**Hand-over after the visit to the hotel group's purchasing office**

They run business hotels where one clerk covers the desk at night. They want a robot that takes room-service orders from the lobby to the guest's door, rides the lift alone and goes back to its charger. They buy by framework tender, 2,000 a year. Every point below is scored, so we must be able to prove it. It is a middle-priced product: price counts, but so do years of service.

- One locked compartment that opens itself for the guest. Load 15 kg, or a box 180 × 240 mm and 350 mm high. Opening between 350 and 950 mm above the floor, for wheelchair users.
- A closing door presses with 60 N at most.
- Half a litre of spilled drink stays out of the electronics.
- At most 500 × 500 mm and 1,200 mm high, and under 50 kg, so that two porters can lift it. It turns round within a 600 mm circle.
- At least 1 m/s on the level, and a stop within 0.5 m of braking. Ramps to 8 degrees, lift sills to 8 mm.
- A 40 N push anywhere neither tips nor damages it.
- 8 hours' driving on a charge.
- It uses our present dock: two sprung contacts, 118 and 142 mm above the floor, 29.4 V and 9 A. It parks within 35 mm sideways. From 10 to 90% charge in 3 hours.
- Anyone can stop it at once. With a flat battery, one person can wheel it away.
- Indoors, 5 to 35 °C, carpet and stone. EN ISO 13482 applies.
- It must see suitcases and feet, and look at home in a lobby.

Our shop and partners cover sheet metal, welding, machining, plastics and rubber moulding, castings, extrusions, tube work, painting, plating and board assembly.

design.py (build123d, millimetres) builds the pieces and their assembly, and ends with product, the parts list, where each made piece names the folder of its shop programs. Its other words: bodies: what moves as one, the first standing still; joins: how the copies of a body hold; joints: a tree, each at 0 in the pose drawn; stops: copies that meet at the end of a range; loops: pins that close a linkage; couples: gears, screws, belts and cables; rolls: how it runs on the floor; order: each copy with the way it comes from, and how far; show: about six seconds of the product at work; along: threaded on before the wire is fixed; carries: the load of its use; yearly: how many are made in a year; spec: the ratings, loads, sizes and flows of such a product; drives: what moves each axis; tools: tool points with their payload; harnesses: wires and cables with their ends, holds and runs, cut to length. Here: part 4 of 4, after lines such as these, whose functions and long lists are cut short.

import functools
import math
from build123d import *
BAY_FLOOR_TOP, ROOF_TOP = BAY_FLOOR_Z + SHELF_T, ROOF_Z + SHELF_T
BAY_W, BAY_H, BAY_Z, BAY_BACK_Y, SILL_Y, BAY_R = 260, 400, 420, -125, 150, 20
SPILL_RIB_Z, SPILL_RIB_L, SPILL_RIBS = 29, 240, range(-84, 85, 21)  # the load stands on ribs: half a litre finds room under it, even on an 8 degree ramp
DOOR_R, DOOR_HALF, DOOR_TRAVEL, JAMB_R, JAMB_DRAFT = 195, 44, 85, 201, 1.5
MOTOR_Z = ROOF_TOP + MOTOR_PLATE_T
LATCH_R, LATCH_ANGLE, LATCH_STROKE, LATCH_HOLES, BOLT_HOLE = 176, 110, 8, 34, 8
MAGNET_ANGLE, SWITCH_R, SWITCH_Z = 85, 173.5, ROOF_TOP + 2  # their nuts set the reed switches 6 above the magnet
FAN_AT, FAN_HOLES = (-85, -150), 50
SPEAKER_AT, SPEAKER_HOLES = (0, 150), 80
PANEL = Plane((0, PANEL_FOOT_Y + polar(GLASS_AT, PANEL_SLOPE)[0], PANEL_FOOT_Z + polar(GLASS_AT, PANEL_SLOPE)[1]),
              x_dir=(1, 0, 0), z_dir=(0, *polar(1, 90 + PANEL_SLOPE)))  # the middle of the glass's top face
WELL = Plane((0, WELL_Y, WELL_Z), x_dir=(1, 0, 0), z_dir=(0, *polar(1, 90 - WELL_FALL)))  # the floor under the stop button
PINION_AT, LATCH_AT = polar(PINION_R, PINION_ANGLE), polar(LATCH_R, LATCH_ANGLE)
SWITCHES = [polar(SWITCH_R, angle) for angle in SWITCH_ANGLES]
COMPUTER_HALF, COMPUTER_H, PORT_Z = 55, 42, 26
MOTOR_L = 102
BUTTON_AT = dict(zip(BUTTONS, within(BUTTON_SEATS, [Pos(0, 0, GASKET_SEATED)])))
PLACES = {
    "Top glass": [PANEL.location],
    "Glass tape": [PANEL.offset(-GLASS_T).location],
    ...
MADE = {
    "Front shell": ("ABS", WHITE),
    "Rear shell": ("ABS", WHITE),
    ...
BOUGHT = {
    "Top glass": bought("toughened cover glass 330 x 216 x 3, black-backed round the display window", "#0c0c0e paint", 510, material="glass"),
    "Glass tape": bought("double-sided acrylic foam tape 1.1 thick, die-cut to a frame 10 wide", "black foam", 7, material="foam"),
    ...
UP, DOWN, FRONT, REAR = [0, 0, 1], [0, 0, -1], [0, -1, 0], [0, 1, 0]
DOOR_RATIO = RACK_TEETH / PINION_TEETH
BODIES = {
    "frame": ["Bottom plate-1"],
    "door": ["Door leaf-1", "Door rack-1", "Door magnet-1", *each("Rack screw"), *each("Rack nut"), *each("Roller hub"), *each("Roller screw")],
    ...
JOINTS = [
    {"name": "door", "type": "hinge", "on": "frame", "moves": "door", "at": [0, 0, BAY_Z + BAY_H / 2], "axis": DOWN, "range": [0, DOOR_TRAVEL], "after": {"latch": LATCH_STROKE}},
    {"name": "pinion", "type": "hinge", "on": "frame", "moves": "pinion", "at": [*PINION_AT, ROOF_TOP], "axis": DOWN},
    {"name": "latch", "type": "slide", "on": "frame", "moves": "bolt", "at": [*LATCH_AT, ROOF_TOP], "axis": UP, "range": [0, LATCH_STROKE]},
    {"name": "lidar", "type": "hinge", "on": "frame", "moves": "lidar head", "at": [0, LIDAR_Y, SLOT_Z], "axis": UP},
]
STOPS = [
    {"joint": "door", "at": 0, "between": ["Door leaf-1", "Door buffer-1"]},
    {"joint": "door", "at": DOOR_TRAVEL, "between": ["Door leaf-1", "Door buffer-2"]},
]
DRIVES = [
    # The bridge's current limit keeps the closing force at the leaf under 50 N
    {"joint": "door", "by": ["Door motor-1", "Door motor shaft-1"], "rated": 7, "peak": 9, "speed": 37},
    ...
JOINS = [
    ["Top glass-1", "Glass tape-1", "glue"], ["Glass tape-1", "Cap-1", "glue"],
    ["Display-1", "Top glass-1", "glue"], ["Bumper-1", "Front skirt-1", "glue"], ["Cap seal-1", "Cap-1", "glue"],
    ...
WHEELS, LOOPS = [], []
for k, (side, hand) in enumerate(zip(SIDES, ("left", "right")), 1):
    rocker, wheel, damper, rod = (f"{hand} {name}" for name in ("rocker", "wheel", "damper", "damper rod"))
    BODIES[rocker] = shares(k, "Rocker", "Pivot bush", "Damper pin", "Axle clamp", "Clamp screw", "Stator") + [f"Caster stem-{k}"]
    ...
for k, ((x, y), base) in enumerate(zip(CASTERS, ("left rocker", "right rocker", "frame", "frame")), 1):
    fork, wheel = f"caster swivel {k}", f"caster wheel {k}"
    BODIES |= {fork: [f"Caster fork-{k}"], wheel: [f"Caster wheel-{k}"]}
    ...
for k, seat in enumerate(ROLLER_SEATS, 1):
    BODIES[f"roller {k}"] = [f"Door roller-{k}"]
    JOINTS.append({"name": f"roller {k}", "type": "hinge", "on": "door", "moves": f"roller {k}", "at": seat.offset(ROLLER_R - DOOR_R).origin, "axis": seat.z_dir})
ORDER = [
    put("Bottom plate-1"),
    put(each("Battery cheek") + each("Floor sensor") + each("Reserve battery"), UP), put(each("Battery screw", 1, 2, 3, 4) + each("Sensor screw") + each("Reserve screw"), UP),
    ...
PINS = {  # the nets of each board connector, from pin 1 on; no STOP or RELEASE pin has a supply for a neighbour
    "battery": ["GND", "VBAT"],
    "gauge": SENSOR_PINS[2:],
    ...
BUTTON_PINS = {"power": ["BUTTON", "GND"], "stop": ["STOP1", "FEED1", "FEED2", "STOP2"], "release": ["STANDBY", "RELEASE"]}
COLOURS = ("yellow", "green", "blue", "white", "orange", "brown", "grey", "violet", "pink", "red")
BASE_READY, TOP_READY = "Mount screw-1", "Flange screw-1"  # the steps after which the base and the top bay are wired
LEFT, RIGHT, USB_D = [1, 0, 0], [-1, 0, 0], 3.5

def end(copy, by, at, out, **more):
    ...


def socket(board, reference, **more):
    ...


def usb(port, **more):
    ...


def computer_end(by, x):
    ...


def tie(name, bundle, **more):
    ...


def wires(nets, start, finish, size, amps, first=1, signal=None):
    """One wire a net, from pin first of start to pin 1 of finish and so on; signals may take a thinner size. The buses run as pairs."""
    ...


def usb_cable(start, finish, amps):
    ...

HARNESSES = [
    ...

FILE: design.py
    {"name": "Computer", "after": TOP_READY,
     "ends": {"board": socket("Control", "J2"), "computer": computer_end("Micro-Fit 2x3", -10)},
     "runs": [["board", 85, [28, 50, 915], "computer"]],
     "wires": wires(PINS["computer"], "board", "computer", "AWG20", 2.4, signal="AWG26")},
    {"name": "Speaker", "after": TOP_READY,
     "ends": {"speaker": end("Speaker-1", "lead", (35, SPEAKER_AT[1], ROOF_TOP + PORT_Z), LEFT), "computer": computer_end("JST PH 2", 15)},
     "holds": {"roof": tie("speaker", 2)},
     "runs": [{"via": ["speaker", 95, [62, 130, 884], "roof", 78, "computer"], "cover": "twisted"}],
     "wires": wires(["SPEAKER1", "SPEAKER2"], "computer", "speaker", "AWG26", 0.9)},
    {"name": "Door motor", "after": TOP_READY,
     "ends": {"board": socket("Control", "J3"), "motor": end("Door motor-1", "JST PH 6", (*PINION_AT, MOTOR_Z + MOTOR_L), UP, row=LEFT)},
     "holds": {"can": {"tie": "Door motor-1", "at": [PINION_AT[0] - 19.6, PINION_AT[1], MOTOR_Z + 75], "along": UP}},
     "runs": [{"via": ["board", 108, "can", 75, [PINION_AT[0] - 14, PINION_AT[1], 987], "motor"], "cover": "braid"}],
     "wires": wires(PINS["door"], "board", "motor", "AWG26", 0.9)},
    {"name": "Latch", "after": TOP_READY,
     "ends": {"board": socket("Control", "J4"), "coil": end("Latch solenoid-1", "lead", (LATCH_AT[0], LATCH_AT[1] - 12.5, ROOF_TOP + 36), FRONT)},
     "runs": [["board", 55, "coil"]],
     "wires": wires(PINS["latch"], "board", "coil", "AWG24", 0.5)},
    {"name": "End switches", "after": TOP_READY,
     "ends": {"board": socket("Control", "J5"), **{name: end(f"End switch-{k}", "lead", (*SWITCHES[k - 1], SWITCH_Z + 18), UP) for k, name in enumerate(("shut", "open"), 1)}},
     "holds": {"roof": tie("switch", 2)},
     "runs": [["board", 170, [-20, 130, 905], [-46, 150, 905], [-15, 174, 905], "shut"], ["board", 150, [42, 102, 902], [62, 58, 888], "roof", 110, [160, 18, 898], "open"]],
     "wires": wires(PINS["switches"][:2], "board", "shut", "AWG26", 0.01) + wires(PINS["switches"][2:], "board", "open", "AWG26", 0.01, 3)},
    {"name": "Fan", "after": TOP_READY,
     "ends": {"board": socket("Control", "J7"), "fan": end("Fan-1", "lead", (FAN_AT[0] - 18, FAN_AT[1] + 30, ROOF_TOP + 6), REAR)},
     "holds": {"roof": tie("fan", 2.8)},
     "runs": [["fan", 93, "roof", 95, [-92, 25, 895], "board"]],
     "wires": wires(PINS["fan"], "board", "fan", "AWG24", 0.1)},
    {"name": "Buttons", "after": "Button nut-1",
     "ends": {"board": socket("Control", "J6"),
              **{name: end(f"{name.title()} button-1", "solder", (BUTTON_AT[f"{name.title()} button"] * Pos(0, 0, -depth)).position, -WELL.z_dir, row=LEFT, pitch=4)
                 for name, depth in (("power", 26), ("stop", 32), ("release", 26))}},
     "holds": {"fork": {"at": [-5, 85, 945], "along": [0, 0.7, 0.7]}},
     "runs": [{"via": ["board", 105, [-14, 75, 915], "fork"], "cover": "braid"}, ["fork", 80, "power"], ["fork", 65, "stop"], ["fork", 88, "release"]],
     "wires": [[net, f"board.{pin + 1}", f"{name}.{k}", f"AWG24 {'black' if net == 'GND' else COLOURS[pin]}", 1 if name == "stop" else 0.55]
               for name, nets in BUTTON_PINS.items() for k, net in enumerate(nets, 1) for pin in [PINS["buttons"].index(net)]]},
    {"name": "Display", "after": "Button nut-1",
     "ends": {"display": end("Display-1", "USB-C", (PLACES["Display"][0] * Pos(-35, 0, -11.5)).position, RIGHT, row=list(PANEL.y_dir)), "port": usb("display")},
     "runs": [["display", 250, [-112, -28, 975], "port"]],
     "cables": [usb_cable("port", "display", 0.8)]},
    {"name": "Service", "after": "Button nut-1",
     "ends": {"socket": end("Service port-1", "lead", (BUTTON_AT["Service port"] * Pos(0, 0, -22)).position, -WELL.z_dir), "port": usb("service")},
     "runs": [["socket", 335, [55, 70, 940], [-55, 35, 945], [-70, 5, 910], "port"]],
     "cables": [usb_cable("port", "socket", 0.1)]},
]

product = {
    "name": "Hotel delivery robot",
    "yearly": 2000,
    "pieces": {name: {"folder": name.lower().replace(" ", "_"), "material": material, "finish": finish} for name, (material, finish) in MADE.items()} | BOUGHT,
    "bodies": BODIES,
    "joins": JOINS,
    "joints": JOINTS,
    "stops": STOPS,
    "loops": LOOPS,
    "couples": [{"follows": "pinion", "drive": "door", "ratio": DOOR_RATIO, "between": ["Pinion-1", "Door rack-1"]}],
    "drives": DRIVES,
    "rolls": {"along": FRONT, "wheels": WHEELS},
    "tools": [{"on": "Spill tray-1", "at": [0, 0, BAY_Z + SPILL_RIB_Z], "payload_kg": 15}],
    "carries": [{"on": ["Spill tray-1"], "newtons": 150}],
    "harnesses": HARNESSES,
    "order": ORDER,
    "show": [
        {"move": {"roll": 450, "lidar": 1440}, "seconds": 2},
        {"move": {"latch": LATCH_STROKE}, "seconds": 0.3},
        {"move": {"door": DOOR_TRAVEL, "lidar": 2880}, "seconds": 2.4},
        {"move": {"door": 0, "lidar": 4320}, "seconds": 2.4},
        {"move": {"latch": 0}, "seconds": 0.3},
    ],
    # Driving laden on carpet it takes 84 W: electronics 41, brakes and valves 13, motors 30. Nine tenths of the pack's 756 Wh last 8.1 hours of that
    "spec": {"grams": 42000, "size": [440, 449, 1072], "volts": 25.2, "watts": 84, "run_hours": 8},
}
